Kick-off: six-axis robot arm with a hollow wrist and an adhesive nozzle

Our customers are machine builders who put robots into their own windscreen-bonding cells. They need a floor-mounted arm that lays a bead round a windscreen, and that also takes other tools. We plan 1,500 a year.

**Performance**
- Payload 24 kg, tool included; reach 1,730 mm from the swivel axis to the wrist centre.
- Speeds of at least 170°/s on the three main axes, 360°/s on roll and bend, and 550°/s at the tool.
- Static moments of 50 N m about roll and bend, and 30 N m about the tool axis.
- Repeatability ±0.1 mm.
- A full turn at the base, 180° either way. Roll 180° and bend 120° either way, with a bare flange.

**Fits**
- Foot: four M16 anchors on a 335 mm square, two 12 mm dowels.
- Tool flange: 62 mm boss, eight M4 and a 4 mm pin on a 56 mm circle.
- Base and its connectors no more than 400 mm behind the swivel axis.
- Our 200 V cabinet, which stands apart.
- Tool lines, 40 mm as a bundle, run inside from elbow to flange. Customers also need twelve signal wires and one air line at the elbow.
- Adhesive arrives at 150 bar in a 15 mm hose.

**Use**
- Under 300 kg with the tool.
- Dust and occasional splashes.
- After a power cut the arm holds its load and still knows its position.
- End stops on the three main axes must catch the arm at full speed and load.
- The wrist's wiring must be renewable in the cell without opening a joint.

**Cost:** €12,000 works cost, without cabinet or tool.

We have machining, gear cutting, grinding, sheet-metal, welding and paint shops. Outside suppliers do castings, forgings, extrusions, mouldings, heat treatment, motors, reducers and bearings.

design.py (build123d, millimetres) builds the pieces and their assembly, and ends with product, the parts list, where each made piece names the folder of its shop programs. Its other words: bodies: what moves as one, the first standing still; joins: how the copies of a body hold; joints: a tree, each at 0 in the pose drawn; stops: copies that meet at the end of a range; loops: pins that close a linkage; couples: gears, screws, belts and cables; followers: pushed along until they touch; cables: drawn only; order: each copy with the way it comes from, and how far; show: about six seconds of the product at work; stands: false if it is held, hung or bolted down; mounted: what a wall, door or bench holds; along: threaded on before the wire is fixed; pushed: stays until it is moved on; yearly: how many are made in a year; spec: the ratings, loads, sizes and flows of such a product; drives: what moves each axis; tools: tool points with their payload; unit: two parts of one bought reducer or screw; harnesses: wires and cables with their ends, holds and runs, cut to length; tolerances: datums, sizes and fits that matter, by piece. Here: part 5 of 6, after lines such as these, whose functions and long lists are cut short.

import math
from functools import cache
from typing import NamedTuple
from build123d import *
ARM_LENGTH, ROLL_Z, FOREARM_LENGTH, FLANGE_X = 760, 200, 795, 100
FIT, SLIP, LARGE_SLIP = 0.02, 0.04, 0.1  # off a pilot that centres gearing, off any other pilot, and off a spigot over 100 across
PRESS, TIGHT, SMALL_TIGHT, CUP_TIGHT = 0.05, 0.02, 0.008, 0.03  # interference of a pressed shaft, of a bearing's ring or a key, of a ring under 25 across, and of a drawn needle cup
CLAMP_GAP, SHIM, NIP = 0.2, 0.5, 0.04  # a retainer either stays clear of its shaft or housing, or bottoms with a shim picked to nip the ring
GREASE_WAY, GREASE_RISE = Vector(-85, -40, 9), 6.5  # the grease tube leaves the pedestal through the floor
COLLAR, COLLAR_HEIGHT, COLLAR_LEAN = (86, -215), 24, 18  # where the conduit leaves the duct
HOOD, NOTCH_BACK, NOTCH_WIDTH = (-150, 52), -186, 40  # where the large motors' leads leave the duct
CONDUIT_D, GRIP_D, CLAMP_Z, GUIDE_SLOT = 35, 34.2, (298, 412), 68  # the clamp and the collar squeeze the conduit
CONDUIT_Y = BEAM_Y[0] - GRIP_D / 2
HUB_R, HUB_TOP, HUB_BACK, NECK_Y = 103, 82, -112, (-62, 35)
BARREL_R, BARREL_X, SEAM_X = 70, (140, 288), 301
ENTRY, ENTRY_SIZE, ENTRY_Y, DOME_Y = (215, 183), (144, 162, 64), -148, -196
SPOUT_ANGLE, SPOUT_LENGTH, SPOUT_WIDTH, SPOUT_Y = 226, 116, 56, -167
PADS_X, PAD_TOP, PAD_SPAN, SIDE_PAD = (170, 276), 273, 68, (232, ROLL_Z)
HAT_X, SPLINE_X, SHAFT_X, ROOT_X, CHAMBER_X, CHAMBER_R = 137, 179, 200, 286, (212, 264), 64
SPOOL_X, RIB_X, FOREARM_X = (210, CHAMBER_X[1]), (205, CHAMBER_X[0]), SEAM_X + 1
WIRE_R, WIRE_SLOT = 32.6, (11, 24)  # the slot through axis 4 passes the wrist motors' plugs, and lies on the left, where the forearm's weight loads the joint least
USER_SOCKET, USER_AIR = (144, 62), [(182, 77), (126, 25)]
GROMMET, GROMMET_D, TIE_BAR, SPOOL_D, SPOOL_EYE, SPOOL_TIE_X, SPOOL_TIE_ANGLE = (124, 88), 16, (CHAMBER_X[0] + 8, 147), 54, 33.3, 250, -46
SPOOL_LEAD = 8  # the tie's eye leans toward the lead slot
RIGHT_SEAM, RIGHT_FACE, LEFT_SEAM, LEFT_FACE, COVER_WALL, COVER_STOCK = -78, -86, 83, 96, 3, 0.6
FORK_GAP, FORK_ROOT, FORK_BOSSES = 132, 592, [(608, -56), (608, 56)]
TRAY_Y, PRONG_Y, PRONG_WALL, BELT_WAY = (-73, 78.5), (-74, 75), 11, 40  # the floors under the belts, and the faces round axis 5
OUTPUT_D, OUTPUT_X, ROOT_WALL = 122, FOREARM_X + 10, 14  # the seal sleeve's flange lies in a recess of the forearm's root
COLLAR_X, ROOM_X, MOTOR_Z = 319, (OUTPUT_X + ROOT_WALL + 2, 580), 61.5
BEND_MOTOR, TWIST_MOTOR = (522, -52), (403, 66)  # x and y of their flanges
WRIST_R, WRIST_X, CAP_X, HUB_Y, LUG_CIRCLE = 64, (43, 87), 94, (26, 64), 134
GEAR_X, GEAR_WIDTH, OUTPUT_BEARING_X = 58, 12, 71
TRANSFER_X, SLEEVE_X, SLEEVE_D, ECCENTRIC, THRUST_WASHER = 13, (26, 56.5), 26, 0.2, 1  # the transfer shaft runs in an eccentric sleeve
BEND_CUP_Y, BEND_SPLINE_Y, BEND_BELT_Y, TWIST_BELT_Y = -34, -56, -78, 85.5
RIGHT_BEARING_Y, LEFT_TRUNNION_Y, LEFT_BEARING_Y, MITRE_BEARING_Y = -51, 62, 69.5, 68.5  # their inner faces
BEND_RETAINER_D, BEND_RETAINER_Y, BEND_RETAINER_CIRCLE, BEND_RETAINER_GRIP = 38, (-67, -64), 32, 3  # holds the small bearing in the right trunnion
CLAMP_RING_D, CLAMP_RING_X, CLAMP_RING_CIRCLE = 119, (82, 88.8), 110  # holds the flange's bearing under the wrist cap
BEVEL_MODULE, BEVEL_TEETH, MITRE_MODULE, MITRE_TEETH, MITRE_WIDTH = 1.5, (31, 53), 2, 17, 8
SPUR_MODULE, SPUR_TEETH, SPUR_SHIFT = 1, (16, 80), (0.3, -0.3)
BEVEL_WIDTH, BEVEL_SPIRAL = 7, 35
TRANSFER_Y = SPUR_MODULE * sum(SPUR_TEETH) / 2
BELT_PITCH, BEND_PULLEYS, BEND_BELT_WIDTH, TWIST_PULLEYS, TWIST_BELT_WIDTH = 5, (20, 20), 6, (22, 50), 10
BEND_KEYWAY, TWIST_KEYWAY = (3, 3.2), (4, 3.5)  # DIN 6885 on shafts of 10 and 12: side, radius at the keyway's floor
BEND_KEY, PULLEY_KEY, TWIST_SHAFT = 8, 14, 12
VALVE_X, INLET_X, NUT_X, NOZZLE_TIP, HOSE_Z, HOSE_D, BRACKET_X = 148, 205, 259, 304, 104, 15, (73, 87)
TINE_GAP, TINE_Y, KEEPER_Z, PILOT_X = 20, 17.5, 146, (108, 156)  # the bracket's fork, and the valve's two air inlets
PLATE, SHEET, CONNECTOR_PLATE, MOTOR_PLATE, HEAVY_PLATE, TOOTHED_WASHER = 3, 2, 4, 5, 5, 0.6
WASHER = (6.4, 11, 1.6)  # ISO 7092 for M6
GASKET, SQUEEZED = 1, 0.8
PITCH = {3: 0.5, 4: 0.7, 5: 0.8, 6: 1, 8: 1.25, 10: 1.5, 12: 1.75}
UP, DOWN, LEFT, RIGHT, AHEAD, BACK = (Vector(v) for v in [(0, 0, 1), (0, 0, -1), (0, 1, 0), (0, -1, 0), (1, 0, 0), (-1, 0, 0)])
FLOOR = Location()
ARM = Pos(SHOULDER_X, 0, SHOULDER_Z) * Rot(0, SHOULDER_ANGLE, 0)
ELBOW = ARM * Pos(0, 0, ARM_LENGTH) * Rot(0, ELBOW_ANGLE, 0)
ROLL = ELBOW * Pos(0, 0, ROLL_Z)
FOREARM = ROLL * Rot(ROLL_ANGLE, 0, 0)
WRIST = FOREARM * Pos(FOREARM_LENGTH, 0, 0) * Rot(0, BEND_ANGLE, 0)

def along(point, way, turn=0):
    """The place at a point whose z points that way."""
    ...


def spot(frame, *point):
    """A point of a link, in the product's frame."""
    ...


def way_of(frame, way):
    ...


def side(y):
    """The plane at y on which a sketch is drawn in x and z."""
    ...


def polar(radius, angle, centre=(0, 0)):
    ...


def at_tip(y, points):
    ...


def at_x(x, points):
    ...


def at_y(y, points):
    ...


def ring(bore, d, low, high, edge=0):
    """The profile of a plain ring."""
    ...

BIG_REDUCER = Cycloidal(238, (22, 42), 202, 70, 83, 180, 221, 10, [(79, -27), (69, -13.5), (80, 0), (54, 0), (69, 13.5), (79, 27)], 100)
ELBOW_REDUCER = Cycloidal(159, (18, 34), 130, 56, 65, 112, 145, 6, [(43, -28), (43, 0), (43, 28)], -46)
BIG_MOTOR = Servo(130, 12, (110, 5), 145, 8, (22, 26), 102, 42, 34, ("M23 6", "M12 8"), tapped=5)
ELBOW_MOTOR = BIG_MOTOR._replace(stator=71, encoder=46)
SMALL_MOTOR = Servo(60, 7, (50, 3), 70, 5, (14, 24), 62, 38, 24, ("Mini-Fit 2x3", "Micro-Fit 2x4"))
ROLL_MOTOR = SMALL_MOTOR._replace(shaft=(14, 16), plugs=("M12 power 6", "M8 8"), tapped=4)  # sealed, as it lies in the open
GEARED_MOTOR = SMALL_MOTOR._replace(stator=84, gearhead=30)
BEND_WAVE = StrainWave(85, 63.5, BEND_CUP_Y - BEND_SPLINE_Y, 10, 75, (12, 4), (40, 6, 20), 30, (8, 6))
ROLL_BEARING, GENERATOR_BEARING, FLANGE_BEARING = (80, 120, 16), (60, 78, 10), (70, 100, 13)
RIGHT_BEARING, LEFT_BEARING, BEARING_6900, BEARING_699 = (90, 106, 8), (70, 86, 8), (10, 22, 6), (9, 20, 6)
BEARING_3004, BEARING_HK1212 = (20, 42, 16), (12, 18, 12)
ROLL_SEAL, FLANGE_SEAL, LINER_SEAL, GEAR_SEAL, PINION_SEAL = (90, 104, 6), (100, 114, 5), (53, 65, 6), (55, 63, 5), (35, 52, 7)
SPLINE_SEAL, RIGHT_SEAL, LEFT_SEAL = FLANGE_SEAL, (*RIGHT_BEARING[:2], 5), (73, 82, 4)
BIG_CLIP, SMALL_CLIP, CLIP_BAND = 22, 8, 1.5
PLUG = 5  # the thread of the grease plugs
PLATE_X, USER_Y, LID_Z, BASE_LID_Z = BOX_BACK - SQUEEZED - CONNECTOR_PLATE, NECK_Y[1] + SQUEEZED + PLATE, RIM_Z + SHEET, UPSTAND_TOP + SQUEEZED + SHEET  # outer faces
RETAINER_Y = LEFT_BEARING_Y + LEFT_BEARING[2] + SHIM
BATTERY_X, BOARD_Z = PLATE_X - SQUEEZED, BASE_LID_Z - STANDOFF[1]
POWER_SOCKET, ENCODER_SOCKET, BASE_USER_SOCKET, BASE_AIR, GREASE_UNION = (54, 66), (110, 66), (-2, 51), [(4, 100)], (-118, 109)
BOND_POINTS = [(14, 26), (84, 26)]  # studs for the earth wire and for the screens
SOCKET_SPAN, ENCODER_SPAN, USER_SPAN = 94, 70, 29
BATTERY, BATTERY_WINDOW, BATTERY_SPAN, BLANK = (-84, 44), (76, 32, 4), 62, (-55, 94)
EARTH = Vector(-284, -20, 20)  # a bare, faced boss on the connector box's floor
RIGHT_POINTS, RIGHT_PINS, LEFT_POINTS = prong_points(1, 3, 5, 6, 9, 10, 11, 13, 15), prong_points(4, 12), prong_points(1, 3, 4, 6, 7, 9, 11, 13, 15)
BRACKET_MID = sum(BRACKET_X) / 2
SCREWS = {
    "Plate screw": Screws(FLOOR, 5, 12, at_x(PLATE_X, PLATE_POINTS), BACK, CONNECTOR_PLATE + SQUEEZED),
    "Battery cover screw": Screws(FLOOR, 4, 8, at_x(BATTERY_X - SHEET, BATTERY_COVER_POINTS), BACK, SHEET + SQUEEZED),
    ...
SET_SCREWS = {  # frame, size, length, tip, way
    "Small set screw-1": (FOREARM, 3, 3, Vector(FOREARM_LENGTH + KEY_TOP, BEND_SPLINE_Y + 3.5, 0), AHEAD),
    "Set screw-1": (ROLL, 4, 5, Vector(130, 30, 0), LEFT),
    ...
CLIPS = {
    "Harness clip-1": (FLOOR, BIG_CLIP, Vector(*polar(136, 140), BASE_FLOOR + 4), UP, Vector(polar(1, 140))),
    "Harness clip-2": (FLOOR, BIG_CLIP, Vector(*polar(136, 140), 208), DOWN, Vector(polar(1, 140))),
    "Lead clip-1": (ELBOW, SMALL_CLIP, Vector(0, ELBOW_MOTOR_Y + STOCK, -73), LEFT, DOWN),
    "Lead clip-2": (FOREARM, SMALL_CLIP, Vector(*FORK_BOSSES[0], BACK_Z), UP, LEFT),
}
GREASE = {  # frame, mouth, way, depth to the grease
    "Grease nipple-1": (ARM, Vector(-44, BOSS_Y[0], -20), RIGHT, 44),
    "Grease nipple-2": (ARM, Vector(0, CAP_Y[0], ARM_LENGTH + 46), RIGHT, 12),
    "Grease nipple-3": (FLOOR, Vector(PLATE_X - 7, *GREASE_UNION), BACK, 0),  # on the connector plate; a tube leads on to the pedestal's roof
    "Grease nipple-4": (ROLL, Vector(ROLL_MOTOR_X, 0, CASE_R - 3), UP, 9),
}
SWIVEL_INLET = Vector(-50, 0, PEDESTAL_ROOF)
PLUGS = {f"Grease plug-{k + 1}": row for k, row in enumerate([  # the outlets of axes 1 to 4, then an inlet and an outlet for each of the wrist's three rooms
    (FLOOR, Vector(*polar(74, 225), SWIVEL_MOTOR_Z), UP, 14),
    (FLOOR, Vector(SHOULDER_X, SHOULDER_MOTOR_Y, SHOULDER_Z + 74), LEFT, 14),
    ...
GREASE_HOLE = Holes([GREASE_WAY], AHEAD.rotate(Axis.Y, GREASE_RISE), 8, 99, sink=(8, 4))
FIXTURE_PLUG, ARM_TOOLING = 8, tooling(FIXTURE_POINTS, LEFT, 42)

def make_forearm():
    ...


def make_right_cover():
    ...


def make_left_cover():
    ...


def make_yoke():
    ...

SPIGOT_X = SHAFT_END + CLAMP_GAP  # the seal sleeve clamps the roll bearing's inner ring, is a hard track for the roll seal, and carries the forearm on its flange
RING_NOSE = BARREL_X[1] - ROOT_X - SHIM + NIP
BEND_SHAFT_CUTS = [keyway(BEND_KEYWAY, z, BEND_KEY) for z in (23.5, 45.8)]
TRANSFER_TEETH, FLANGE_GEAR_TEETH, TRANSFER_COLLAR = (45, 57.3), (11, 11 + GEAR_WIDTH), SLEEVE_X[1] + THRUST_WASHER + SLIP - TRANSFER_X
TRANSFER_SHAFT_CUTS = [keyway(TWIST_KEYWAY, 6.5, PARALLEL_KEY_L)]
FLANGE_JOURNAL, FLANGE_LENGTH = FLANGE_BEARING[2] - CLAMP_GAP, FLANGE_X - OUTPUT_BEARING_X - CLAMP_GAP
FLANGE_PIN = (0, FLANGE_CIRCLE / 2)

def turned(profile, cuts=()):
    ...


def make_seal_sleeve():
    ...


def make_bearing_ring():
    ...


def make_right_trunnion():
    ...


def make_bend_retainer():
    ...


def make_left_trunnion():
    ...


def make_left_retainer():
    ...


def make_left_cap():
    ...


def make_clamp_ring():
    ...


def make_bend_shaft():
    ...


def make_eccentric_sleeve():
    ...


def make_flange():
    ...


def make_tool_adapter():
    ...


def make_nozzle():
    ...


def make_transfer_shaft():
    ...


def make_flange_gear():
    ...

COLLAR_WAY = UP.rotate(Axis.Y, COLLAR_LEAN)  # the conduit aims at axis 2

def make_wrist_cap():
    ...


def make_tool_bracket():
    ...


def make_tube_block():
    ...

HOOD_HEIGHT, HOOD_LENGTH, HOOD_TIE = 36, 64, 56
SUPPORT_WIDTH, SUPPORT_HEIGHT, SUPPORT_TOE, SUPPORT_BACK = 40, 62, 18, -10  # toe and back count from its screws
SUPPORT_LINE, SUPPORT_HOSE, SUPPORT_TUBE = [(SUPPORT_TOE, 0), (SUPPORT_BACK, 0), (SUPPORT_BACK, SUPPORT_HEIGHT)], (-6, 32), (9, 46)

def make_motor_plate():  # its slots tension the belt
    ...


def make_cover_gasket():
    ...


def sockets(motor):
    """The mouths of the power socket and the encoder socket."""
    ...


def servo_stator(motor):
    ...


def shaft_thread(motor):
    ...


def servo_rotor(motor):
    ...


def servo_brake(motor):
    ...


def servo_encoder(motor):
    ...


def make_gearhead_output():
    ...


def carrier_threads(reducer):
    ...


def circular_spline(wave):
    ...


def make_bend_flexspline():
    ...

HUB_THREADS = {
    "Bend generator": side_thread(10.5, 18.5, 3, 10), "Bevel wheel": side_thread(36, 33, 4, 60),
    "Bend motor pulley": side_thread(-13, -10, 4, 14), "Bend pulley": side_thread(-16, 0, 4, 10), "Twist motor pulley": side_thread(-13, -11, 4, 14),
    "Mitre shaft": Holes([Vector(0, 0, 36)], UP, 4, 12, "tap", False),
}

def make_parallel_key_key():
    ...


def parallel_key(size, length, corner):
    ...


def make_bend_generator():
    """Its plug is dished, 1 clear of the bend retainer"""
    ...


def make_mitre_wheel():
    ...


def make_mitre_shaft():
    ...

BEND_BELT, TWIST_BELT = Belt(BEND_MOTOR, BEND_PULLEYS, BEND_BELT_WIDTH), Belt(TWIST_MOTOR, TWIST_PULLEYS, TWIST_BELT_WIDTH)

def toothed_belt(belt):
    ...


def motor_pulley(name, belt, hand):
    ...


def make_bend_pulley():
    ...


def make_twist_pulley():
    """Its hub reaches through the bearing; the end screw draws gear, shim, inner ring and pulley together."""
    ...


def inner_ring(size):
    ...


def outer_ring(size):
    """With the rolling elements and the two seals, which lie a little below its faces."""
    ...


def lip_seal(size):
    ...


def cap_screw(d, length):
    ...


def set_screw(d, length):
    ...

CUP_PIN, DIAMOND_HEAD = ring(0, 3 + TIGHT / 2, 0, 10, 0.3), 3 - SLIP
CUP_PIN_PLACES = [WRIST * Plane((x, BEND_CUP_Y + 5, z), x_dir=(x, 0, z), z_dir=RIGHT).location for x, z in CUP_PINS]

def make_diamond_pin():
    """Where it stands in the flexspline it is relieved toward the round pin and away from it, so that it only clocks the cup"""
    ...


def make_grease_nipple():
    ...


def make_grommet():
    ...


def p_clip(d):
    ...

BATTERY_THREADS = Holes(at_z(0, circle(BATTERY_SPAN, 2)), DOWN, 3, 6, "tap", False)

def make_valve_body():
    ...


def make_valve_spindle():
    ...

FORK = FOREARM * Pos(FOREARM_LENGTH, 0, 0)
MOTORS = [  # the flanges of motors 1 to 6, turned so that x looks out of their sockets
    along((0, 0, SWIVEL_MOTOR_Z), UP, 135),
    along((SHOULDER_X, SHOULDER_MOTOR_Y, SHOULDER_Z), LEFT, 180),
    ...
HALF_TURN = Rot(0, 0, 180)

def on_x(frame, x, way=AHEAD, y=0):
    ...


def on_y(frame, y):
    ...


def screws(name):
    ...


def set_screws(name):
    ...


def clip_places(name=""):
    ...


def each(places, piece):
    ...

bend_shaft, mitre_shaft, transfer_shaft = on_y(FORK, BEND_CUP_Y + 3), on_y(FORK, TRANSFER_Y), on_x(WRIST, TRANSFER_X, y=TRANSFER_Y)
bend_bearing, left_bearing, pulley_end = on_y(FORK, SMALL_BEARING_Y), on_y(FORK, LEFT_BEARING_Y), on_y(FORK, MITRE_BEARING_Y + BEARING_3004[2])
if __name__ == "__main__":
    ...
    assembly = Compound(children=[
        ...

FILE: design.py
        on_x(ROLL, ROOT_X) * turned(ring(108, ROLL_BEARING[1] - 0.2, 0, SHIM - NIP)),  # Roll shim-1
        on_x(ROLL, BARREL_X[1] - RING_NOSE) * make_bearing_ring(),  # Bearing ring-1
        on_x(ROLL, ROOT_X + 13.5, BACK) * lip_seal(ROLL_SEAL),  # Roll seal-1
        FOREARM * make_forearm(),  # Forearm-1
        on_x(FOREARM, SPIGOT_X) * make_seal_sleeve(),  # Seal sleeve-1
        FOREARM * make_right_cover(),  # Right cover-1
        FOREARM * make_left_cover(),  # Left cover-1
        *each([FOREARM * side(y).location for y in (RIGHT_SEAM, LEFT_SEAM + GASKET)], make_cover_gasket()),  # Cover gasket
        *each([motor * Pos(0, 0, -MOTOR_PLATE) for motor in MOTORS[4:]], make_motor_plate()),  # Motor plate
        FOREARM * along((BEND_MOTOR[0], BEND_BELT_Y, MOTOR_Z), RIGHT) * motor_pulley("Bend motor pulley", BEND_BELT, 1),  # Bend motor pulley-1
        on_y(FOREARM, BEND_BELT_Y) * toothed_belt(BEND_BELT),  # Bend belt-1
        on_y(FORK, BEND_BELT_Y) * make_bend_pulley(),  # Bend pulley-1
        bend_shaft * make_bend_shaft(),  # Bend shaft-1
        *each([bend_shaft * along(cut.at, cut.way) for cut in BEND_SHAFT_CUTS], parallel_key(BEND_KEYWAY, BEND_KEY, 1.4)),  # Bend key
        bend_shaft * inner_ring(BEARING_699),  # Pilot bearing inner-1
        bend_shaft * outer_ring(BEARING_699),  # Pilot bearing outer-1
        on_y(FORK, BEND_CUP_Y) * make_bend_generator(),  # Bend generator-1
        on_y(FORK, BEND_CUP_Y) * circular_spline(BEND_WAVE),  # Bend circular spline-1
        on_y(WRIST, BEND_CUP_Y) * make_bend_flexspline(),  # Bend flexspline-1
        CUP_PIN_PLACES[0] * turned(CUP_PIN),  # Cup pin-1
        CUP_PIN_PLACES[1] * make_diamond_pin(),  # Diamond pin-1
        on_y(FORK, RIGHT_BEARING_Y) * make_right_trunnion(),  # Right trunnion-1
        *each([FOREARM * along(point, RIGHT) for point in at_tip(-FORK_GAP / 2, RIGHT_PINS)], turned(ring(0, 4 + TIGHT / 2, 0, 12, 0.4))),  # Trunnion pin
        on_y(FORK, RIGHT_BEARING_Y) * inner_ring(RIGHT_BEARING),  # Right bearing inner-1
        on_y(FORK, RIGHT_BEARING_Y) * outer_ring(RIGHT_BEARING),  # Right bearing outer-1
        WRIST * along((0, -HUB_Y[1], 0), LEFT) * lip_seal(RIGHT_SEAL),  # Right seal-1
        on_y(WRIST, LEFT_TRUNNION_Y) * make_left_trunnion(),  # Left trunnion-1
        on_y(WRIST, RETAINER_Y) * make_left_retainer(),  # Left retainer-1
        on_y(FORK, PRONG_Y[1]) * make_left_cap(),  # Left cap-1
        on_y(FORK, LEFT_BEARING_Y - LEFT_SEAL[2]) * lip_seal(LEFT_SEAL),  # Left seal-1
        left_bearing * inner_ring(LEFT_BEARING),  # Left bearing inner-1
        left_bearing * outer_ring(LEFT_BEARING),  # Left bearing outer-1
        left_bearing * Pos(0, 0, LEFT_BEARING[2]) * turned(ring(83, LEFT_BEARING[1] - 0.2, 0, SHIM)),  # Bend shim-1
        left_bearing * Pos(0, 0, LEFT_BEARING[2]) * turned(ring(LEFT_BEARING[0] + 0.2, 74, 0, SHIM)),  # Retainer shim-1
        bend_bearing * inner_ring(BEARING_6900),  # Small bearing inner-1
        bend_bearing * outer_ring(BEARING_6900),  # Small bearing outer-1
        on_y(FORK, BEND_RETAINER_Y[1]) * make_bend_retainer(),  # Bend retainer-1
        MOTORS[5] * servo_stator(GEARED_MOTOR),  # Twist motor stator-1
        MOTORS[5] * servo_rotor(GEARED_MOTOR),  # Twist motor rotor-1
        MOTORS[5] * servo_brake(GEARED_MOTOR),  # Twist motor brake-1
        MOTORS[5] * servo_encoder(GEARED_MOTOR),  # Twist motor encoder-1
        MOTORS[5] * HALF_TURN * make_gearhead_output(),  # Gearhead output-1
        FOREARM * along((TWIST_MOTOR[0], TWIST_BELT_Y, MOTOR_Z), LEFT) * motor_pulley("Twist motor pulley", TWIST_BELT, -1),  # Twist motor pulley-1
        FOREARM * along((0, TWIST_BELT_Y, 0), RIGHT) * toothed_belt(TWIST_BELT),  # Twist belt-1
        on_y(FORK, TWIST_BELT_Y) * make_twist_pulley(),  # Twist pulley-1
        mitre_shaft * make_mitre_shaft(),  # Mitre shaft-1
        pulley_end * along((TWIST_KEYWAY[1], 0, -0.5 - PULLEY_KEY / 2), AHEAD) * parallel_key(TWIST_KEYWAY, PULLEY_KEY, 0.2),  # Pulley key-1
        on_y(FORK, MITRE_BEARING_Y - SHIM) * turned(ring(TWIST_SHAFT + 0.1, 26, 0, SHIM)),  # Mitre shim-1
        on_y(FORK, MITRE_BEARING_Y) * inner_ring(BEARING_3004),  # Mitre bearing inner-1
        on_y(FORK, MITRE_BEARING_Y) * outer_ring(BEARING_3004),  # Mitre bearing outer-1
        pulley_end * turned(ring(4.3, 15, 0, 2)),  # End washer-1
        pulley_end * Pos(0, 0, 2) * cap_screw(4, 12),  # End screw-1
        WRIST * make_yoke(),  # Yoke-1
        on_x(WRIST, 0, y=TRANSFER_Y) * make_mitre_wheel(),  # Mitre wheel-1
        transfer_shaft * make_transfer_shaft(),  # Transfer shaft-1
        transfer_shaft * TRANSFER_SHAFT_CUTS[0].place * Rot(0, 0, 90) * make_parallel_key_key(),  # Twist key-1
        on_x(WRIST, SLEEVE_X[0], y=TRANSFER_Y) * Pos(0, ECCENTRIC) * make_eccentric_sleeve(),  # Eccentric sleeve-1
        *each([on_x(WRIST, x, y=TRANSFER_Y) for x in (SLEEVE_X[0] + 0.2, SLEEVE_X[1] - 0.2 - BEARING_HK1212[2])], turned(ring(TWIST_SHAFT + SLIP, BEARING_HK1212[1], 0, BEARING_HK1212[2], 0.4))),  # Needle bearing
        *each([on_x(WRIST, x, y=TRANSFER_Y) for x in (SLEEVE_X[0] - THRUST_WASHER, SLEEVE_X[1])], turned(ring(TWIST_SHAFT + 0.1, 22, 0, THRUST_WASHER))),  # Thrust washer
        on_x(WRIST, GEAR_X - FLANGE_GEAR_TEETH[0]) * Rot(0, 0, 180 / SPUR_TEETH[1]) * make_flange_gear(),  # Flange gear-1
        on_x(WRIST, 48) * lip_seal(GEAR_SEAL),  # Gear seal-1
        on_x(WRIST, OUTPUT_BEARING_X + FLANGE_BEARING[2]) * turned(ring(92, FLANGE_BEARING[1] - 0.2, 0, SHIM - NIP)),  # Flange shim-1
        on_x(WRIST, OUTPUT_BEARING_X) * inner_ring(FLANGE_BEARING),  # Flange bearing inner-1
        on_x(WRIST, OUTPUT_BEARING_X) * outer_ring(FLANGE_BEARING),  # Flange bearing outer-1
        on_x(WRIST, CLAMP_RING_X[0]) * make_clamp_ring(),  # Clamp ring-1
        on_x(WRIST, WRIST_X[1]) * make_wrist_cap(),  # Wrist cap-1
        on_x(WRIST, CAP_X, BACK) * lip_seal(FLANGE_SEAL),  # Flange seal-1
        on_x(WRIST, FLANGE_X - FLANGE_LENGTH) * make_flange(),  # Flange-1
        on_x(WRIST, FLANGE_X - 6) * Pos(*FLANGE_PIN) * turned(ring(0, 4 + TIGHT / 2, 0, 10, 0.4)),  # Tool pin-1
        on_x(WRIST, FLANGE_X - 4) * make_tool_adapter(),  # Tool adapter-1
        on_x(WRIST, 0) * make_valve_spindle(),  # Valve spindle-1
        on_x(WRIST, 0) * make_valve_body(),  # Valve body-1
        on_x(WRIST, NUT_X) * make_nozzle(),  # Nozzle-1
        WRIST * along((BRACKET_X[0], 0, WRIST_R), AHEAD) * make_tool_bracket(),  # Tool bracket-1
        WRIST * along((BRACKET_MID, -TINE_GAP / 2, KEEPER_Z), LEFT) * turned(ring(5.3, 10, 0, TINE_GAP)),  # Fork spacer-1
        WRIST * along((BRACKET_X[0], 0, -WRIST_R), AHEAD, 180) * make_tube_block(),  # Tube block-1
        *each([frame * along(point, way) for frame, point, way, _ in GREASE.values()], make_grease_nipple()),  # Grease nipple
        *each([frame * along(point, way) for frame, point, way, _ in PLUGS.values()], set_screw(PLUG, PLUG)),  # Grease plug
        *each(clip_places("Harness clip"), p_clip(BIG_CLIP)),  # Harness clip
        *each(clip_places("Lead clip"), p_clip(SMALL_CLIP)),  # Lead clip
        ELBOW * along(at_y(NECK_Y[0], [GROMMET])[0], RIGHT) * make_grommet(),  # Grommet-1
        *each([place * Pos(0, 0, 2) for place in clip_places()], cap_screw(5, 8)),  # Clip screw
        *set_screws("Small set screw"),  # Small set screw
        *set_screws("Set screw"),  # Set screw
        *set_screws("Sleeve set screw"),  # Sleeve set screw

        *set_screws("Spindle set screw"),  # Spindle set screw
        *screws("Plate screw"),  # Plate screw
        *screws("Battery cover screw"),  # Battery cover screw
        *screws("Battery screw"),  # Battery screw
        *screws("Blank screw"),  # Blank screw
        *screws("Option screw"),  # Option screw
        *screws("Socket screw"),  # Socket screw
        *screws("Base user screw"),  # Base user screw
        *screws("Base lid screw"),  # Base lid screw
        *screws("Board screw"),  # Board screw
        *screws("Earth screw"),  # Earth screw
        *screws("Bond screw"),  # Bond screw
        *screws("Keeper screw"),  # Keeper screw
        *screws("Swivel carrier screw"),  # Swivel carrier screw
        *screws("Swivel case screw"),  # Swivel case screw
        *screws("Swivel motor screw"),  # Swivel motor screw
        *screws("Shoulder case screw"),  # Shoulder case screw
        *screws("Shoulder motor screw"),  # Shoulder motor screw
        *screws("Front buffer screw"),  # Front buffer screw
        *screws("Rear buffer screw"),  # Rear buffer screw
        *screws("Duct lid screw"),  # Duct lid screw
        *screws("Duct plate screw"),  # Duct plate screw
        *screws("Collar screw"),  # Collar screw
        *screws("Collar clamp screw"),  # Collar clamp screw
        *screws("Hood screw"),  # Hood screw
        *screws("Shoulder carrier screw"),  # Shoulder carrier screw
        *screws("Elbow case screw"),  # Elbow case screw
        *screws("Clamp screw"),  # Clamp screw
        *screws("Front guard screw"),  # Front guard screw
        *screws("Rear guard screw"),  # Rear guard screw
        *screws("Elbow carrier screw"),  # Elbow carrier screw
        *screws("Elbow motor screw"),  # Elbow motor screw
        *screws("Elbow buffer screw"),  # Elbow buffer screw
        *screws("User plate screw"),  # User plate screw
        *screws("Elbow user screw"),  # Elbow user screw
        *screws("Dome screw"),  # Dome screw
        *screws("Dome lug screw"),  # Dome lug screw
        *screws("Coil cover screw"),  # Coil cover screw
        *screws("Support screw"),  # Support screw
        *screws("Bearing ring screw"),  # Bearing ring screw
        *screws("Roll spline screw"),  # Roll spline screw
        *screws("Gear case screw"),  # Gear case screw
        *screws("Roll motor screw"),  # Roll motor screw
        *screws("Spline hub screw"),  # Spline hub screw
        *screws("Seal sleeve screw"),  # Seal sleeve screw
        *screws("Forearm screw"),  # Forearm screw
        *screws("Right trunnion screw"),  # Right trunnion screw
        *screws("Left trunnion screw"),  # Left trunnion screw
        *screws("Left cap screw"),  # Left cap screw
        *screws("Bend retainer screw"),  # Bend retainer screw
        *screws("Bend spline screw"),  # Bend spline screw
        *screws("Bend motor screw"),  # Bend motor screw
        *screws("Twist motor screw"),  # Twist motor screw
        *screws("Bend plate screw"),  # Bend plate screw
        *screws("Twist plate screw"),  # Twist plate screw
        *screws("Right cover screw"),  # Right cover screw
        *screws("Left cover screw"),  # Left cover screw
        *screws("Bend cup screw"),  # Bend cup screw
        *screws("Clamp ring screw"),  # Clamp ring screw
        *screws("Wrist cap screw"),  # Wrist cap screw
        *screws("Bracket screw"),  # Bracket screw
        *screws("Tube block screw"),  # Tube block screw
        *screws("Fork screw"),  # Fork screw
        *screws("Flange gear screw"),  # Flange gear screw
        *screws("Tool screw"),  # Tool screw
    ])

# ---------------------------------------------------------------- Wiring
def hold(frame, point, way, **how):
    return {"at": spot(frame, *point), "along": way_of(frame, Vector(way).normalized()), **how}


def clip_hold(name, turn=1):
    size = CLIPS[name][1]
    return hold(clip_places(name)[0], (size / 2 + 8, 0, size / 2 + CLIP_BAND), LEFT * turn, by=name)


def lead(frame, *points):
    return [spot(frame, *point) for point in points]


def tied(*via):
    return {"via": list(via), "cover": "ties"}


def sleeved(*via):
    return {"via": list(via), "cover": "sleeve"}


def braided(*via):
    return {"via": list(via), "cover": "braid"}


def motor_ends(axis, motor, prefix, number, exits=()):
    place, ends = MOTORS[axis - 1], {}
    for k, (name, part, mouth) in enumerate(zip("me", ("brake", "encoder"), sockets(motor))):
        ends[f"{name}{axis}"] = {"on": f"{prefix} motor {part}-{number}", "by": motor.plugs[k], "at": spot(place, mouth), "out": way_of(place, AHEAD), "row": way_of(place, LEFT), "after": "Grommet-1",
                                 "fitted_in_place": axis < 5, "keyed": "an axis label and its lead's length", **({"exit": exits[k], "row": way_of(place, AHEAD).cross(exits[k])} if exits else {})}
    return ends


def inline_ends(other, way):
    """The two plug pairs under the dome, at which the wrist's harness parts from the arm's."""
    return {name: {"by": plug, "mates": f"{other}.{name}", "body": "elbow housing", "at": spot(ELBOW, ENTRY[0], y, 222), "out": way_of(ELBOW, way), "row": way_of(ELBOW, UP), "after": "Grommet-1"}
            for name, plug, y in [("wrist motors", "Mini-Fit 2x6", -136), ("wrist encoders", "Micro-Fit 2x7", -118)]}


def ring_end(stud, at, out, row):
    return {"on": stud, "by": "ring M5", "at": at + row * TOOTHED_WASHER, "out": out, "row": row}


def motor_wires(axis, start, end):
    """A motor's phases, earth and brake between two plugs, each given with the pin before its first."""
    size, amps = MOTOR_LEADS[axis - 1]
    leads = [(f"{net}{axis}", f"{size} PTFE flex {colour}", amps) for net, colour in PHASES] + [("PE", f"{size} PTFE flex green-yellow", 0)]
    leads += [(f"BRAKE{axis}{pole}", f"AWG24 PTFE flex {colour}", 0.8 if axis < 4 else 0.3) for pole, colour in [("+", "yellow"), ("-", "blue")]]
    return [[net, f"{start[0]}.{start[1] + pin}", f"{end[0]}.{end[1] + pin}", wire, current] for pin, (net, wire, current) in enumerate(leads, 1)]


def encoder_cable(axis, start, end):
    return {"kind": "7x0.08 screened robot cable", "d": 4.3, "from": start[0], "to": end[0],
            "cores": [[net.format(axis), str(start[1] + pin), str(end[1] + pin), colour, amps] for pin, (net, colour, amps) in enumerate(ENCODER_CORES, 1)]}


def plug_of(axis, kind):
    """Where the arm's harness hands on an axis's motor leads or its encoder cable."""
    return (f"{kind[0]}{axis}", 0) if axis < 5 else (f"wrist {kind}", (axis - 5) * (6 if kind == "motors" else len(ENCODER_CORES)))


def panel_end(plate, socket, kind, frame, point, way, amps):
    return {"on": plate, "drawn": socket, "by": kind, "at": spot(frame, *point), "out": way_of(frame, way), "amps": amps, "fitted_in_place": True}


LOOP_R, LOOP_START, LOOP_FOLD, LOOP_Z = 155, 140, 40, (42, 196)  # the loop that rolls round the base as axis 1 turns
LOOP_BEND = (LOOP_Z[1] - LOOP_Z[0]) / 2
SWIVEL_LOOP = ([Vector(*polar(LOOP_R, angle), LOOP_Z[0]) for angle in range(LOOP_START - 24, LOOP_FOLD, -24)]
               + [Vector(*polar(LOOP_R, LOOP_FOLD - math.degrees(reach / LOOP_R)), z) for reach, z in [polar(LOOP_BEND, angle, (0, sum(LOOP_Z) / 2)) for angle in range(-60, 61, 30)]]
               + [Vector(*polar(LOOP_R, angle), LOOP_Z[1]) for angle in range(LOOP_FOLD + 2, LOOP_START, 24)])
COIL_X, COIL_TURN, COIL_R = (TIE_BAR[0], SPOOL_TIE_X), 1170 + SPOOL_TIE_ANGLE, (44, 42.5, SPOOL_EYE)  # the coil that winds up round the roll shaft as axis 4 turns
ROLL_COIL = [spot(ROLL, COIL_X[0] + (COIL_X[1] - COIL_X[0]) * angle / COIL_TURN, *polar(min(max(COIL_R[1], COIL_R[0] - angle / 12), COIL_R[2] + (COIL_TURN - angle) / 12), angle - 90))
             for angle in range(0, COIL_TURN - 20, 30)]
SPOUT_WAY = Vector(polar(1, SPOUT_ANGLE - 180)[0], 0, polar(1, SPOUT_ANGLE - 180)[1])
HOLDS = {
    "box": hold(FLOOR, (-190, 44, 50), (0.9, 0.4, -0.1)),
    "floor": clip_hold("Harness clip-1", -1),
    "deck": clip_hold("Harness clip-2", -1),
    "hood": hold(FLOOR, (HOOD[0] - HOOD_LENGTH / 2 + HOOD_TIE, HOOD[1], LID_Z + HOOD_HEIGHT - 5.5), AHEAD, tie="Lead hood-1"),
    "motor 2": hold(FLOOR, (10, 112, 385), (0.4, 0.1, 1)),
    "collar": hold(FLOOR, (*COLLAR, LID_Z + COLLAR_HEIGHT / 2), COLLAR_WAY, by="Conduit collar-1"),
    "clamp": hold(ARM, (0, CONDUIT_Y, CLAMP_Z[0]), UP, by="Conduit clamp-1"),
    "spout": hold(ELBOW, at_y(SPOUT_Y, [polar(SPOUT_LENGTH - 12, SPOUT_ANGLE, ENTRY)])[0], SPOUT_WAY, by="Dome-1"),
    "neck": hold(ELBOW, (188, -20, 84), (-0.7, 0.1, -0.7)),
    "grommet": hold(ELBOW, at_y(NECK_Y[0], [GROMMET])[0], RIGHT, by="Grommet-1"),
    "hub": clip_hold("Lead clip-1"),
}
WRIST_HOLDS = {
    "chamber": hold(ELBOW, (TIE_BAR[0], -72, ROLL_Z - COIL_R[0]), LEFT, tie="Elbow housing-1"),
    "spool": hold(FOREARM * Rot(SPOOL_TIE_ANGLE, 0, 0), (COIL_X[1], COIL_R[2], 0), UP.rotate(Axis.Y, SPOOL_LEAD), by="Spool tie-1", after="Spool tie-1"),
    "root": hold(FOREARM, ((FOREARM_X + OUTPUT_X) / 2, WIRE_R, 0), AHEAD, by="Lead bush-1", after="Lead bush-1"),
    "motor 5": hold(FOREARM, (425, 38, 16), (1, 0, 0.1)),
}
RUNS = [
    ["power", 128, "box"], ["user", 135, "box"], ["air", 142, "box"], ["earth", 122, "box"], ["bond", 148, "box"],
    *[[f"b{axis}", length, "box"] for axis, length in enumerate((200, 200, 200, 200, 205, 215), 1)], ["box", 96, "floor"],
    braided("floor", 700, *SWIVEL_LOOP, "deck"),
    tied("deck", 212, *lead(FLOOR, (-152, 58, 214), (-174, 50, 262), (-166, 52, 306)), "hood"),
    sleeved("hood", 85, "m1"), ["hood", 135, *lead(FLOOR, (-88, 36, 360)), "e1"],
    sleeved("hood", 195, *lead(FLOOR, (-80, 64, 314), (-40, 98, 322)), "motor 2"), sleeved("motor 2", 120, "m2"), ["motor 2", 135, "e2"],
    tied("deck", 542, *lead(FLOOR, (-153, 22, 208), (-150, -62, 240), (-100, -165, 240), (0, -212, 236), (56, -215, 254)), "collar"),
    {"via": ["collar", 513, "clamp", 675, "spout"], "cover": "conduit 26"},
    tied("spout", 220, *lead(ELBOW, (205, -174, 160), (255, -165, 190), (255, -140, 220)), "wrist motors"),
    ["spout", 230, *lead(ELBOW, (205, -166, 152), (258, -148, 176), (260, -122, 212)), "wrist encoders"],
    tied("spout", 255, *lead(ELBOW, (190, -152, 144), (222, -110, 142), (224, -62, 124), (212, -32, 108)), "neck"),
    ["neck", 80, "outlet"], ["neck", 125, *lead(ELBOW, (140, -26, 38)), "air outlet"], ["neck", 115, *lead(ELBOW, (148, -12, 70)), "grommet"],
    sleeved("grommet", 110, *lead(ELBOW, (110, -120, 82)), "m4"), ["grommet", 155, *lead(ELBOW, (116, -140, 82)), "e4"],
    sleeved("neck", 300, *lead(ELBOW, (125, -42, 20), (98, -2, -8), (76, 0, -36), (52, -4, -72)), "hub"),
    sleeved("hub", 200, *lead(ELBOW, (-42, 8, -70), (-50, 42, -68), (-80, 62, -70)), "m3"), ["hub", 220, *lead(ELBOW, (-34, 8, -74), (-36, 42, -74), (-62, 80, -76)), "e3"],
]
WRIST_RUNS = [
    ["wrist motors", 160, *lead(ELBOW, (174, -136, 212), (170, -132, 178), (196, -112, 154)), "chamber"],
    ["wrist encoders", 150, *lead(ELBOW, (178, -118, 212), (176, -120, 180), (198, -106, 156)), "chamber"],
    braided("chamber", 940, *ROLL_COIL, "spool"), ["spool", 72, *lead(FOREARM, (256, 31, -10), (270, WIRE_R, -1), (285, WIRE_R, 0)), "root"],
    ["root", 150, *lead(FOREARM, (328, 35, 4), (342, 30, 26), (346, 6, 46), (342, -26, 58)), "m6"], ["root", 185, *lead(FOREARM, (328, 35, 2), (344, 32, 20), (346, 10, 40), (336, -24, 46), (340, -56, 56)), "e6"],
    ["root", 122, *lead(FOREARM, (338, 37, 0), (375, 38, 8)), "motor 5"], ["motor 5", 80, "m5"], ["motor 5", 90, "e5"],
]
PHASES, USER_WIRES = [("U", "red"), ("V", "white"), ("W", "black")], 17
MOTOR_LEADS = [("4 mm2", 17), ("4 mm2", 17), ("1.5 mm2", 8.5), ("0.5 mm2", 2.8), ("0.5 mm2", 2.8), ("0.5 mm2", 2.2)]
ENCODER_CORES = [("SCREEN", "green", 0), ("+5V", "red", 0.12), ("BAT", "orange", 0.001), ("GND", "black", 0.12), ("GND", "grey", 0.001),
                 ("DATA{}P", "blue", 0.02), ("DATA{}N", "white", 0.02)]  # the screen's drain wire and three twisted pairs
LINK_CORES = [ENCODER_CORES[0], ("+5V", "red", 0.72), ("GND", "black", 0.72), *[(net.format(axis), *rest) for axis in range(1, 7) for net, *rest in ENCODER_CORES[5:]]]
BONDS = at_x(PLATE_X + CONNECTOR_PLATE, BOND_POINTS)
HARNESSES = [
    # The arm's harness is clipped into the open base, and to the head while that hangs above it; its branches wait on the head until their links are built
    {"name": "Arm", "after": "Base-1", "holds": HOLDS, "runs": RUNS,
     "ends": {
         "power": panel_end("Connector plate-1", "Main socket-1", "heavy-duty 40", FLOOR, (PLATE_X + 10, *POWER_SOCKET), AHEAD, 23),
         "user": panel_end("Connector plate-1", "User socket-1", "M23 17", FLOOR, (PLATE_X + 12, *BASE_USER_SOCKET), AHEAD, 13),
         "outlet": panel_end("User plate-1", "User socket-2", "M23 17", ELBOW, at_y(USER_Y - 12, [USER_SOCKET])[0], RIGHT, 13),
         "earth": {**ring_end("Earth screw-1", EARTH, AHEAD, UP), "after": "Earth screw-1"},
         "bond": ring_end("Bond screw-1", BONDS[0], LEFT, AHEAD),
         # one air line is fitted; the user plate's second port is a plugged spare
         "air": {"on": "Air port-1", "by": "fitting", "at": Vector(PLATE_X + 14, *BASE_AIR[0]), "out": AHEAD},
         "air outlet": {"on": "Air port-3", "by": "fitting", "at": spot(ELBOW, at_y(USER_Y - 14, USER_AIR)[1]), "out": RIGHT},
         **{f"b{axis}": {"board": "Encoder board-1", "ref": f"J{axis}", "keyed": "an axis label and its lead's length"} for axis in range(1, 7)},
         **motor_ends(1, BIG_MOTOR, "Big", 1, (DOWN, Vector(-1, -1, -1.4).normalized())), **motor_ends(2, BIG_MOTOR, "Big", 2, (DOWN, DOWN)),
         **motor_ends(3, ELBOW_MOTOR, "Elbow", 1, [way_of(ELBOW, DOWN)] * 2), **motor_ends(4, ROLL_MOTOR, "Roll", 1), **inline_ends("Wrist", AHEAD)},
     "wires": [wire for axis in range(1, 7) for wire in motor_wires(axis, ("power", 6 * axis - 6), plug_of(axis, "motors"))]
     + [["PE", f"power.{pin}", f"{stud}.1", "4 mm2 PTFE flex green-yellow", 0] for pin, stud in [(37, "earth"), (38, "bond")]]
     + [[f"USER{pin}", f"user.{pin}", f"outlet.{pin}", "AWG24 PTFE flex grey", 0.5] for pin in range(1, USER_WIRES + 1)],
     # Rails, all but the battery's from the controller's cabinet, where they are fused and the stop circuit's two contactors cut the motors and drop the brakes:
     #   200 V three-phase from six servo amplifiers: 17, 17, 8.5, 2.8, 2.8 and 2.2 A (up to three times that for seconds), through Main socket-1 to m1 to m6
     #   24 V from six brake outputs: 0.8 A each on axes 1 to 3, 0.3 A on axes 4 to 6, in the same plugs
     #   5 V, 0.72 A, and six serial inputs: through Encoder socket-1 and the encoder board, then by screened cable to e1 to e6; the board joins all screens to Bond screw-2
     #   3.6 V, 0.6 mA from the battery: through the encoder board, in the same cables; a fresh pack goes on the board's spare socket before the old one comes off
     "cables": [encoder_cable(axis, (f"b{axis}", 0), plug_of(axis, "encoders")) for axis in range(1, 7)] + [{"kind": "PU hose 8x5", "d": 8, "from": "air", "to": "air outlet"}]},
    # The wrist's harness goes in, and is renewed, as a finished loom: its motor plugs pass one by one through the hand hole, round the roll shaft and through the lead slot
    {"name": "Wrist", "after": "Forearm screw-8", "holds": WRIST_HOLDS, "runs": WRIST_RUNS,
     "ends": {**inline_ends("Arm", BACK), **motor_ends(5, SMALL_MOTOR, "Small", 1), **motor_ends(6, GEARED_MOTOR, "Twist", 1)},
     "wires": [wire for axis in (5, 6) for wire in motor_wires(axis, plug_of(axis, "motors"), (f"m{axis}", 0))],
     "cables": [encoder_cable(axis, plug_of(axis, "encoders"), (f"e{axis}", 0)) for axis in (5, 6)]},
    {"name": "Encoder link", "after": "@connector plate", "runs": [["socket", 185, *lead(FLOOR, (-262, 108, 84), (-272, 90, 136)), "board"], ["board", 200, "bond"]],
     "ends": {"socket": panel_end("Connector plate-1", "Encoder socket-1", "heavy-duty 24", FLOOR, (PLATE_X + 10, *ENCODER_SOCKET), AHEAD, 10), "board": {"board": "Encoder board-1", "ref": "J9"},
              "bond": ring_end("Bond screw-2", BONDS[1], UP, AHEAD)},
     "wires": [["SCREEN", "board.1", "bond.1", "AWG24 green", 0]],
     "cables": [{"kind": "15x0.14 screened twisted-pair cable", "d": 6.6, "from": "socket", "to": "board", "cores": [[net, str(pin), str(pin + 1), *rest] for pin, (net, *rest) in enumerate(LINK_CORES, 1)]}]},
    {"name": "Battery lead", "after": "@connector plate", "runs": [{"via": ["battery", 205, "board"], "cover": "twisted"}],
     "ends": {"battery": {"on": "Battery-1", "by": "JST XH 2", "at": Vector(BATTERY_X + 34, *BATTERY), "out": AHEAD, "row": LEFT}, "board": {"board": "Encoder board-1", "ref": "J7"}},
     "wires": [["CELL1", "battery.1", "board.1", "AWG24 red", 0.001], ["GND", "battery.2", "board.2", "AWG24 black", 0.001]]},
    {"name": "Grease line", "after": "Grease fitting-1",
     "runs": [["union", 445, *lead(FLOOR, (-266, -108, 96), (-246, -56, 42)), *[GREASE_WAY - GREASE_HOLE.way * depth for depth in (122, 98, 50, 4)], *lead(FLOOR, (-54, -34, 22), (-48, -12, 70)), "inlet"]],
     "ends": {"union": {"on": "Grease union-1", "by": "fitting", "at": Vector(PLATE_X + 20, *GREASE_UNION), "out": AHEAD}, "inlet": {"on": "Grease fitting-1", "by": "fitting", "at": SWIVEL_INLET + DOWN * 18, "out": DOWN}},
     "cables": [{"kind": "PA12 grease hose 6x3", "d": 6, "from": "union", "to": "inlet"}]},
]


def hose(d, finish, *stretches):
    """A line through points that are given, body by body, in that body's frame."""
    points = [(body, spot(frame, *point)) for body, frame, *rest in stretches for point in rest]
    ways = [(after[1] - before[1]).normalized() for before, after in zip(points[:1] + points, points[1:] + points[-1:])]
    return {"d": d, "finish": finish, "through": [[body, point, way] for (body, point), way in zip(points, ways)]}


def supported(hole):
    return [(PADS_X[1] + SUPPORT_BACK + HEAVY_PLATE / 2 + way * HOSE_D, hole[0], PAD_TOP - ROLL_Z + hole[1]) for way in (-1, 1)]


HOSES = [
    hose(HOSE_D, "#8e8f94 plastic", ("elbow housing", ROLL, (13, -70, 25), (96, -66, 56), (175, -52, 85), *supported(SUPPORT_HOSE)),
         ("forearm", FOREARM, (419, -8, 130), (550, -6, 146), (680, -4, 145), (790, 0, 123)), ("wrist", WRIST, (20, 0, HOSE_Z + 4), (BRACKET_X[0] - 4, 0, HOSE_Z))),
    hose(8, "#e6e2d2 plastic", ("elbow housing", ROLL, (16, -70, 42), (140, -40, 92), *supported(SUPPORT_TUBE)),
         ("forearm", FOREARM, (355, -8, 136), (425, -25, 134), (511, -34, 120), (592, -44, 103.5), (618, -44, 103.5), (648, -34, 132), (638, -24, 175), (595, -21, 170), (594, -16, 123), (650, -22, 95),
          (734, -25, 127), (788, -25, 190), (846, -25, 188), (880, -20, 134)), ("wrist", WRIST, (2, -12, 75), (14, 0, 16), (60, 0, 0), (PILOT_X[0], 0, 0))),
    hose(6, "#cfc3a2 plastic", ("forearm", FOREARM, (10, 0, 0), (300, 0, 0), (520, 0, 0), (600, 0, -55), (624, 0, -140), (675, 0, -201), (746, 0, -214)),
         ("wrist", WRIST, (128, 0, -124), (PILOT_X[1], 0, -58), (PILOT_X[1], 0, -45))),
]


# ---------------------------------------------------------------- Product
BLUE, BLACK = "#0c6cc6 paint", "black paint"
CAST, ALLOY, STEEL, CASE_STEEL, SHEET_STEEL = "aluminium A356", "aluminium 6061-T6", "alloy steel 42CrMo4", "case-hardening steel 16MnCr5", "steel DC01"
MADE = {
    ("cast iron", BLUE): ["Base"],
    ("ductile iron", BLUE): ["Turning head", "Lower arm", "Yoke"],
    (CAST, BLUE): ["Elbow housing", "Dome", "Gear case", "Forearm", "Conduit clamp", "Conduit guide"],
    ("aluminium A380", BLUE): ["Right cover", "Left cover"],
    (SHEET_STEEL, BLUE): ["Connector plate", "Battery cover", "Blanking plate", "Base lid", "Duct lid", "Duct plate", "Lead hood", "Guard", "User plate"],
    ("mild steel S235", "zinc steel"): ["Motor plate", "Carrier ring"],
    (SHEET_STEEL, "zinc steel"): ["Coil cover"],
    ("mild steel S235", BLUE): ["Dog keeper", "Hose support"],
    (ALLOY, BLUE): ["Conduit collar", "Collar cap", "Bearing ring", "Wrist cap", "Tool bracket", "Tube block"],
    (ALLOY, "#2c3030 paint"): ["Tool adapter"],
    (STEEL, "bright steel"): ["Roll shaft", "Spline hub", "Right trunnion", "Left trunnion", "Bend shaft"],
    (STEEL, "blackened steel"): ["Flange", "Stop dog"],
    ("steel C45", "bright steel"): ["Liner", "Generator spacer", "Left cap", "Left retainer", "Bend retainer", "Clamp ring", "Eccentric sleeve"],
    (CASE_STEEL, "ground steel"): ["Transfer shaft", "Flange gear"],
    (STEEL, "ground steel"): ["Seal sleeve"],
    ("brass C360", "brass"): ["Nozzle"],
    ("rubber NBR", "black rubber"): ["Plate gasket", "Battery gasket", "Lid gasket", "User gasket", "Dome gasket", "Cover gasket"],
    ("FR4", "green plastic"): ["Encoder board"],
}


def unit(name, *parts):
    """The pieces of one bought unit, each as name, grams, finish and its threads."""
    return {part: {"bought": name, "material": "rubber" if "rubber" in finish else "aluminium" if "aluminium" in finish else "bronze" if finish == "bronze" else "steel", "grams": grams, "finish": finish,
                   **({"threads": [thread for group in threads for thread in group]} if threads else {})} for part, grams, finish, *threads in parts}


def female(holes):
    return [{"male": False, "d": holes.d, "pitch": PITCH[holes.d], "from": point, "to": point - holes.way * holes.depth} for point in holes.points]


def thread(male, d, pitch, start, end):
    return [{"male": male, "d": d, "pitch": pitch, "from": [0, 0, start], "to": [0, 0, end]}]


def hub(part, grams, finish="bright steel"):
    return part, grams, finish, female(HUB_THREADS[part])


def motor_unit(prefix, motor, name, grams, *more):
    rotor = [female(shaft_thread(motor))] if motor.tapped else []
    return unit(f"{'planetary gearbox 5 to 1 on its ' * len(more)}AC servo motor 200 V {name}, with 24 V spring brake and absolute encoder", (f"{prefix} motor stator", grams[0], BLACK), (f"{prefix} motor rotor", grams[1], "bright steel", *rotor),
                (f"{prefix} motor brake", grams[2], BLACK), (f"{prefix} motor encoder", grams[3], "#3c4040 plastic"), *more)


def reducer_unit(prefix, reducer, name, grams, finish):
    return unit(f"two-stage cycloidal reducer {name}, with main bearings and input pinion", (f"{prefix} reducer case", grams[0], finish),
                (f"{prefix} reducer carrier", grams[1], "bright steel", female(carrier_threads(reducer))), (f"{prefix} main bearing", grams[2], "ground steel"), (f"{prefix} pinion", grams[3], "ground steel"))


def bearing_unit(prefix, kind, size, grams):
    return unit("{} {} x {} x {}".format(kind, *size), (f"{prefix} bearing inner", round(0.35 * grams), "ground steel"), (f"{prefix} bearing outer", round(0.65 * grams), "ground steel"))


def seal_unit(part, size, grams):
    return unit("rotary shaft seal {} x {} x {}, nbr".format(*size), (part, grams, "black rubber"))


PIECES = {
    **{name: {"folder": name.lower().replace(" ", "_"), "material": material, "finish": finish} for (material, finish), names in MADE.items() for name in names},
    **motor_unit("Big", BIG_MOTOR, "2 kW, 17 A, 12.7 N m, 38 N m peak, 4000 rpm", (6300, 2300, 2600, 400)),
    **motor_unit("Elbow", ELBOW_MOTOR, "0.9 kW, 8.5 A, 5.7 N m, 17 N m peak, 4500 rpm", (3900, 1500, 2200, 400)),
    **motor_unit("Roll", ROLL_MOTOR, "400 W, 2.8 A, 1.27 N m, 4.4 N m peak, 6000 rpm, sealed", (800, 350, 510, 70)),
    **motor_unit("Small", SMALL_MOTOR, "400 W, 2.8 A, 1.27 N m, 4.4 N m peak, 6000 rpm", (800, 350, 500, 60)),
    **motor_unit("Twist", GEARED_MOTOR, "300 W, 2.2 A, 0.95 N m, 3.3 N m peak, 6000 rpm", (1130, 290, 500, 60), ("Gearhead output", 200, "bright steel")),
    **reducer_unit("Big", BIG_REDUCER, "size 160, 121 to 1, 1600 N m, 4000 N m peak", (5200, 13000, 250, 110), BLUE),
    **reducer_unit("Elbow", ELBOW_REDUCER, "size 42, 125 to 1, 412 N m, 1029 N m peak", (2200, 3500, 150, 220), BLUE),
    **unit("strain wave reducer, hollow-shaft silk hat set 32, 50 to 1, 76 N m, 216 N m peak",  # with the flexspline fixed it gives 51 to 1
           ("Roll circular spline", 430, "grey steel"), ("Roll flexspline", 260, "bright steel"), ("Roll generator", 1000, "bright steel")),
    **unit("strain wave reducer, cup set 25, 80 to 1, 63 N m, 137 N m peak",
           ("Bend circular spline", 175, "grey steel"), ("Bend flexspline", 80, "bright steel"), hub("Bend generator", 190)),
    **unit(f"spiral bevel gear pair, module {BEVEL_MODULE}, {BEVEL_TEETH[0]} and {BEVEL_TEETH[1]} teeth, {BEVEL_SPIRAL} degrees, case-hardened and lapped",
           ("Bevel pinion", 118, "ground steel"), hub("Bevel wheel", 220, "ground steel")),
    **unit(f"mitre gear, module {MITRE_MODULE}, {MITRE_TEETH} teeth, keyway, case-hardened and lapped", ("Mitre wheel", 42, "ground steel")),
    **unit(f"mitre gear with shank, module {MITRE_MODULE}, {MITRE_TEETH} teeth, keyway, case-hardened and lapped", hub("Mitre shaft", 50, "ground steel")),
    **unit(f"timing pulley AT5, {BEND_PULLEYS[0]} teeth, 6 mm belt, bore 14, keyway", hub("Bend motor pulley", 24, "aluminium")),
    **unit(f"steel timing pulley AT5, {BEND_PULLEYS[1]} teeth, 6 mm belt, bore 10, keyway", hub("Bend pulley", 34)),
    **unit(f"steel timing pulley AT5, {TWIST_PULLEYS[0]} teeth, 10 mm belt, bore 14, keyway", hub("Twist motor pulley", 88)),
    **unit(f"steel timing pulley AT5, {TWIST_PULLEYS[1]} teeth, 10 mm belt, webbed, hub 20, bore 12, keyway", ("Twist pulley", 190, "bright steel")),
    **{part: {"bought": f"timing belt AT5, {belt.width} wide, endless, {belt.teeth} teeth", "material": "rubber", "finish": "black rubber", "grams": grams, "flexible": True}
       for part, belt, grams in [("Bend belt", BEND_BELT, 14), ("Twist belt", TWIST_BELT, 32)]},
    **bearing_unit("Roll", "crossed roller bearing", ROLL_BEARING, 700),
    **bearing_unit("Flange", "crossed roller bearing", FLANGE_BEARING, 350),
    **bearing_unit("Generator", "thin section ball bearing", GENERATOR_BEARING, 105),
    **bearing_unit("Right", "thin section ball bearing", RIGHT_BEARING, 120),
    **bearing_unit("Left", "crossed roller bearing", LEFT_BEARING, 100),
    **bearing_unit("Mitre", "sealed double row angular contact ball bearing", BEARING_3004, 90),
    **unit("drawn cup needle bearing {} x {} x {}".format(*BEARING_HK1212), ("Needle bearing", 9, "ground steel")),
    **unit(f"bronze thrust washer {TWIST_SHAFT} x 22 x {THRUST_WASHER}", ("Thrust washer", 2, "bronze")),
    **unit("steel shim ring 108 x 120, picked to fit", ("Roll shim", 8, "bright steel")), **unit("steel shim ring 92 x 100, picked to fit", ("Flange shim", 4, "bright steel")),
    **unit("steel shim ring 12 x 26, picked to fit", ("Mitre shim", 1.6, "bright steel")), **unit("hardened washer 4.3 x 15 x 2", ("End washer", 2.5, "blackened steel")),
    **unit("steel shim ring 83 x 86, picked to fit", ("Bend shim", 1.5, "bright steel")), **unit("toothed lock washer DIN 6798 A 5.3", ("Toothed washer", 0.3, "zinc steel")),
    **unit("steel shim ring 70 x 74, picked to fit", ("Retainer shim", 1.7, "bright steel")), **unit("steel shim ring 73 x 78, picked to fit", ("Generator shim", 2.2, "bright steel")),
    **unit("steel shim ring 5 x 13, picked to fit", ("Pinion shim", 0.4, "bright steel")), **unit("hardened washer {} x {} x {}".format(*WASHER), ("Forearm washer", 0.8, "blackened steel")),
    **bearing_unit("Small", "sealed ball bearing", BEARING_6900, 10),
    **bearing_unit("Pilot", "sealed ball bearing", BEARING_699, 8),
    **seal_unit("Pinion seal", PINION_SEAL, 15), **seal_unit("Liner seal", LINER_SEAL, 13), **seal_unit("Roll seal", ROLL_SEAL, 24),
    **seal_unit("Gear seal", GEAR_SEAL, 8), **seal_unit("Flange seal", FLANGE_SEAL, 22), **seal_unit("Spline seal", SPLINE_SEAL, 22),
    **seal_unit("Right seal", RIGHT_SEAL, 18), **seal_unit("Left seal", LEFT_SEAL, 15),
    **unit("O-ring 197 x 3, nbr", ("Big O-ring", 5, "black rubber")), **unit("O-ring 125 x 3, nbr", ("Elbow O-ring", 3, "black rubber")),
    **{part: {"bought": f"polyurethane stop buffer, 95 Shore A, {form}", "material": "polyurethane", "finish": BLUE, "grams": grams}
       for part, form, grams in [("Swivel buffer", "block 50 x 42 x 14", 34), ("Rear buffer", "block 44 x 34 x 18", 31), ("Front buffer", "round 40 x 30", 39),
                                  ("Elbow buffer", "channel 60 x 34 x 24", 42)]},
    **unit(f"rectangular bulkhead connector, flange for two M4 at {SOCKET_SPAN}, 40 crimp contacts d2.5 for 0.14 to 4 mm2, 250 V, 23 A", ("Main socket", 210, "grey aluminium")),
    **unit(f"rectangular bulkhead connector, flange for two M4 at {ENCODER_SPAN}, 24 crimp contacts d1.6, 10 A, screened", ("Encoder socket", 150, "grey aluminium")),
    **unit("bulkhead grease union for 6 mm tube, tapped M6, with nut", ("Grease union", 18, "zinc steel", thread(True, 12, 1, 0, -10), thread(False, 6, 1, 1, 7)), ("Union nut", 4, "zinc steel", thread(False, 12, 1, 0, 4))),
    **unit("compression fitting M6 for 6 mm tube", ("Grease fitting", 12, "zinc steel", thread(True, 6, 1, 0, -6))),
    **unit("circular connector, shell 20, 17 contacts, with cap", ("User socket", 55, BLACK)),
    **unit("bulkhead air union Rc 3/8 with plug and nut", ("Air port", 50, BLUE, thread(True, 20, 1, 0, -10)), ("Air nut", 8, "zinc steel", thread(False, 20, 1, 0, 5))),
    **unit("lithium encoder battery pack 3.6 V in its holder, with protection", ("Battery", 90, "black plastic", female(BATTERY_THREADS))),
    **unit("swivelling adhesive valve, air piloted, with hose elbow and air fittings", ("Valve body", 1500, "#2c3030 paint"), ("Valve spindle", 450, "blackened steel", thread(True, 8, 1.25, NUT_X, NUT_X + 8))),
    **unit(f"diamond locating pin 3 m6 x 10, head {DIAMOND_HEAD}, hardened", ("Diamond pin", 0.5, "blackened steel")),
    **unit("grease nipple M6, DIN 71412 A", ("Grease nipple", 3, "zinc steel", thread(True, 6, 1, 0, -5))),
    **unit(f"cushioned cable clip {BIG_CLIP}, M5", ("Harness clip", 14, "zinc steel")),
    **unit(f"cushioned cable clip {SMALL_CLIP}, M5", ("Lead clip", 6, "zinc steel")),
    **unit(f"split rubber grommet for a {GROMMET_D} mm hole", ("Grommet", 3, "black rubber")),
    **unit(f"clip-on rubber edge grommet for {SHEET} mm sheet", ("Edge grommet", 4, "black rubber")),
    "Spool tie": {"bought": "double-loop cable tie clip 7.6 x 300", "material": "PA6", "finish": "black plastic", "grams": 2},
    **unit("split rubber grommet for a {} x {} slot".format(*WIRE_SLOT), ("Lead bush", 2, "black rubber")),
    **unit(f"parallel key DIN6885 A 3 x 3 x {BEND_KEY}, steel C45", ("Bend key", 0.5, "bright steel")),
    "Twist key": {"bought": "parallel key DIN6885 A 4 x 4 x 10, steel C45", "material": "steel C45", "finish": "bright steel", "grams": 1.15},
    **unit(f"parallel key DIN6885 B 4 x 4 x {PULLEY_KEY}, steel C45", ("Pulley key", 1.8, "bright steel")),
    **unit(f"aluminium round spacer M5 x {TINE_GAP}, plain, outside 10", ("Fork spacer", 3, "aluminium")),
    "Hood nut": {"bought": "CLINCH M4"},
    "Grease plug": {"bought": f"ISO4026 M{PLUG}x{PLUG}"},
    "Fixture plug": {"bought": f"ISO4026 M{FIXTURE_PLUG}x{FIXTURE_PLUG}", "finish": BLUE},
    "Standoff": {"bought": "STANDOFF M3x8"},
    "Tool pin": {"bought": "ISO2338 4x10"}, "Cup pin": {"bought": "ISO2338 3x10"}, "Forearm pin": {"bought": "ISO2338 5x16"}, "Trunnion pin": {"bought": "ISO2338 4x12"},
    "Bond nut": {"bought": "ISO4032 M5"}, "End screw": {"bought": "ISO4762 M4x12"}, "Roll pinion screw": {"bought": "ISO4762 M4x12"},
    "Big pinion screw": {"bought": "ISO4762 M5x20"}, "Elbow pinion screw": {"bought": "ISO4762 M5x90"}, "Clip screw": {"bought": "ISO4762 M5x8"},
    **{copy[:-2]: {"bought": f"ISO4026 M{d}x{length}"} for copy, (_, d, length, _, _) in SET_SCREWS.items()},
    **{name: {"bought": f"ISO4762 M{group.d}x{group.length}"} for name, group in SCREWS.items()},
}
for painted in ("Shoulder carrier", "Front guard", "Rear guard", "Dome", "Dome lug", "Right cover", "Left cover", "Gear case", "User plate", "Duct lid", "Duct plate", "Collar", "Collar clamp", "Wrist cap",
                "Shoulder case", "Front buffer", "Rear buffer", "Elbow buffer", "Keeper", "Support"):
    PIECES[f"{painted} screw"]["finish"] = BLUE


def copies(names):
    """The copies in a list such as "Base, Buffer-2, Plate screw"; a name without a number means its first copy, or all of a set of screws."""
    result = []
    for name in names.split(", "):
        result += [name] if name[-1].isdigit() else [f"{name}-{k + 1}" for k in range(len(SCREWS[name].points) if name in SCREWS else 1)]
    return result
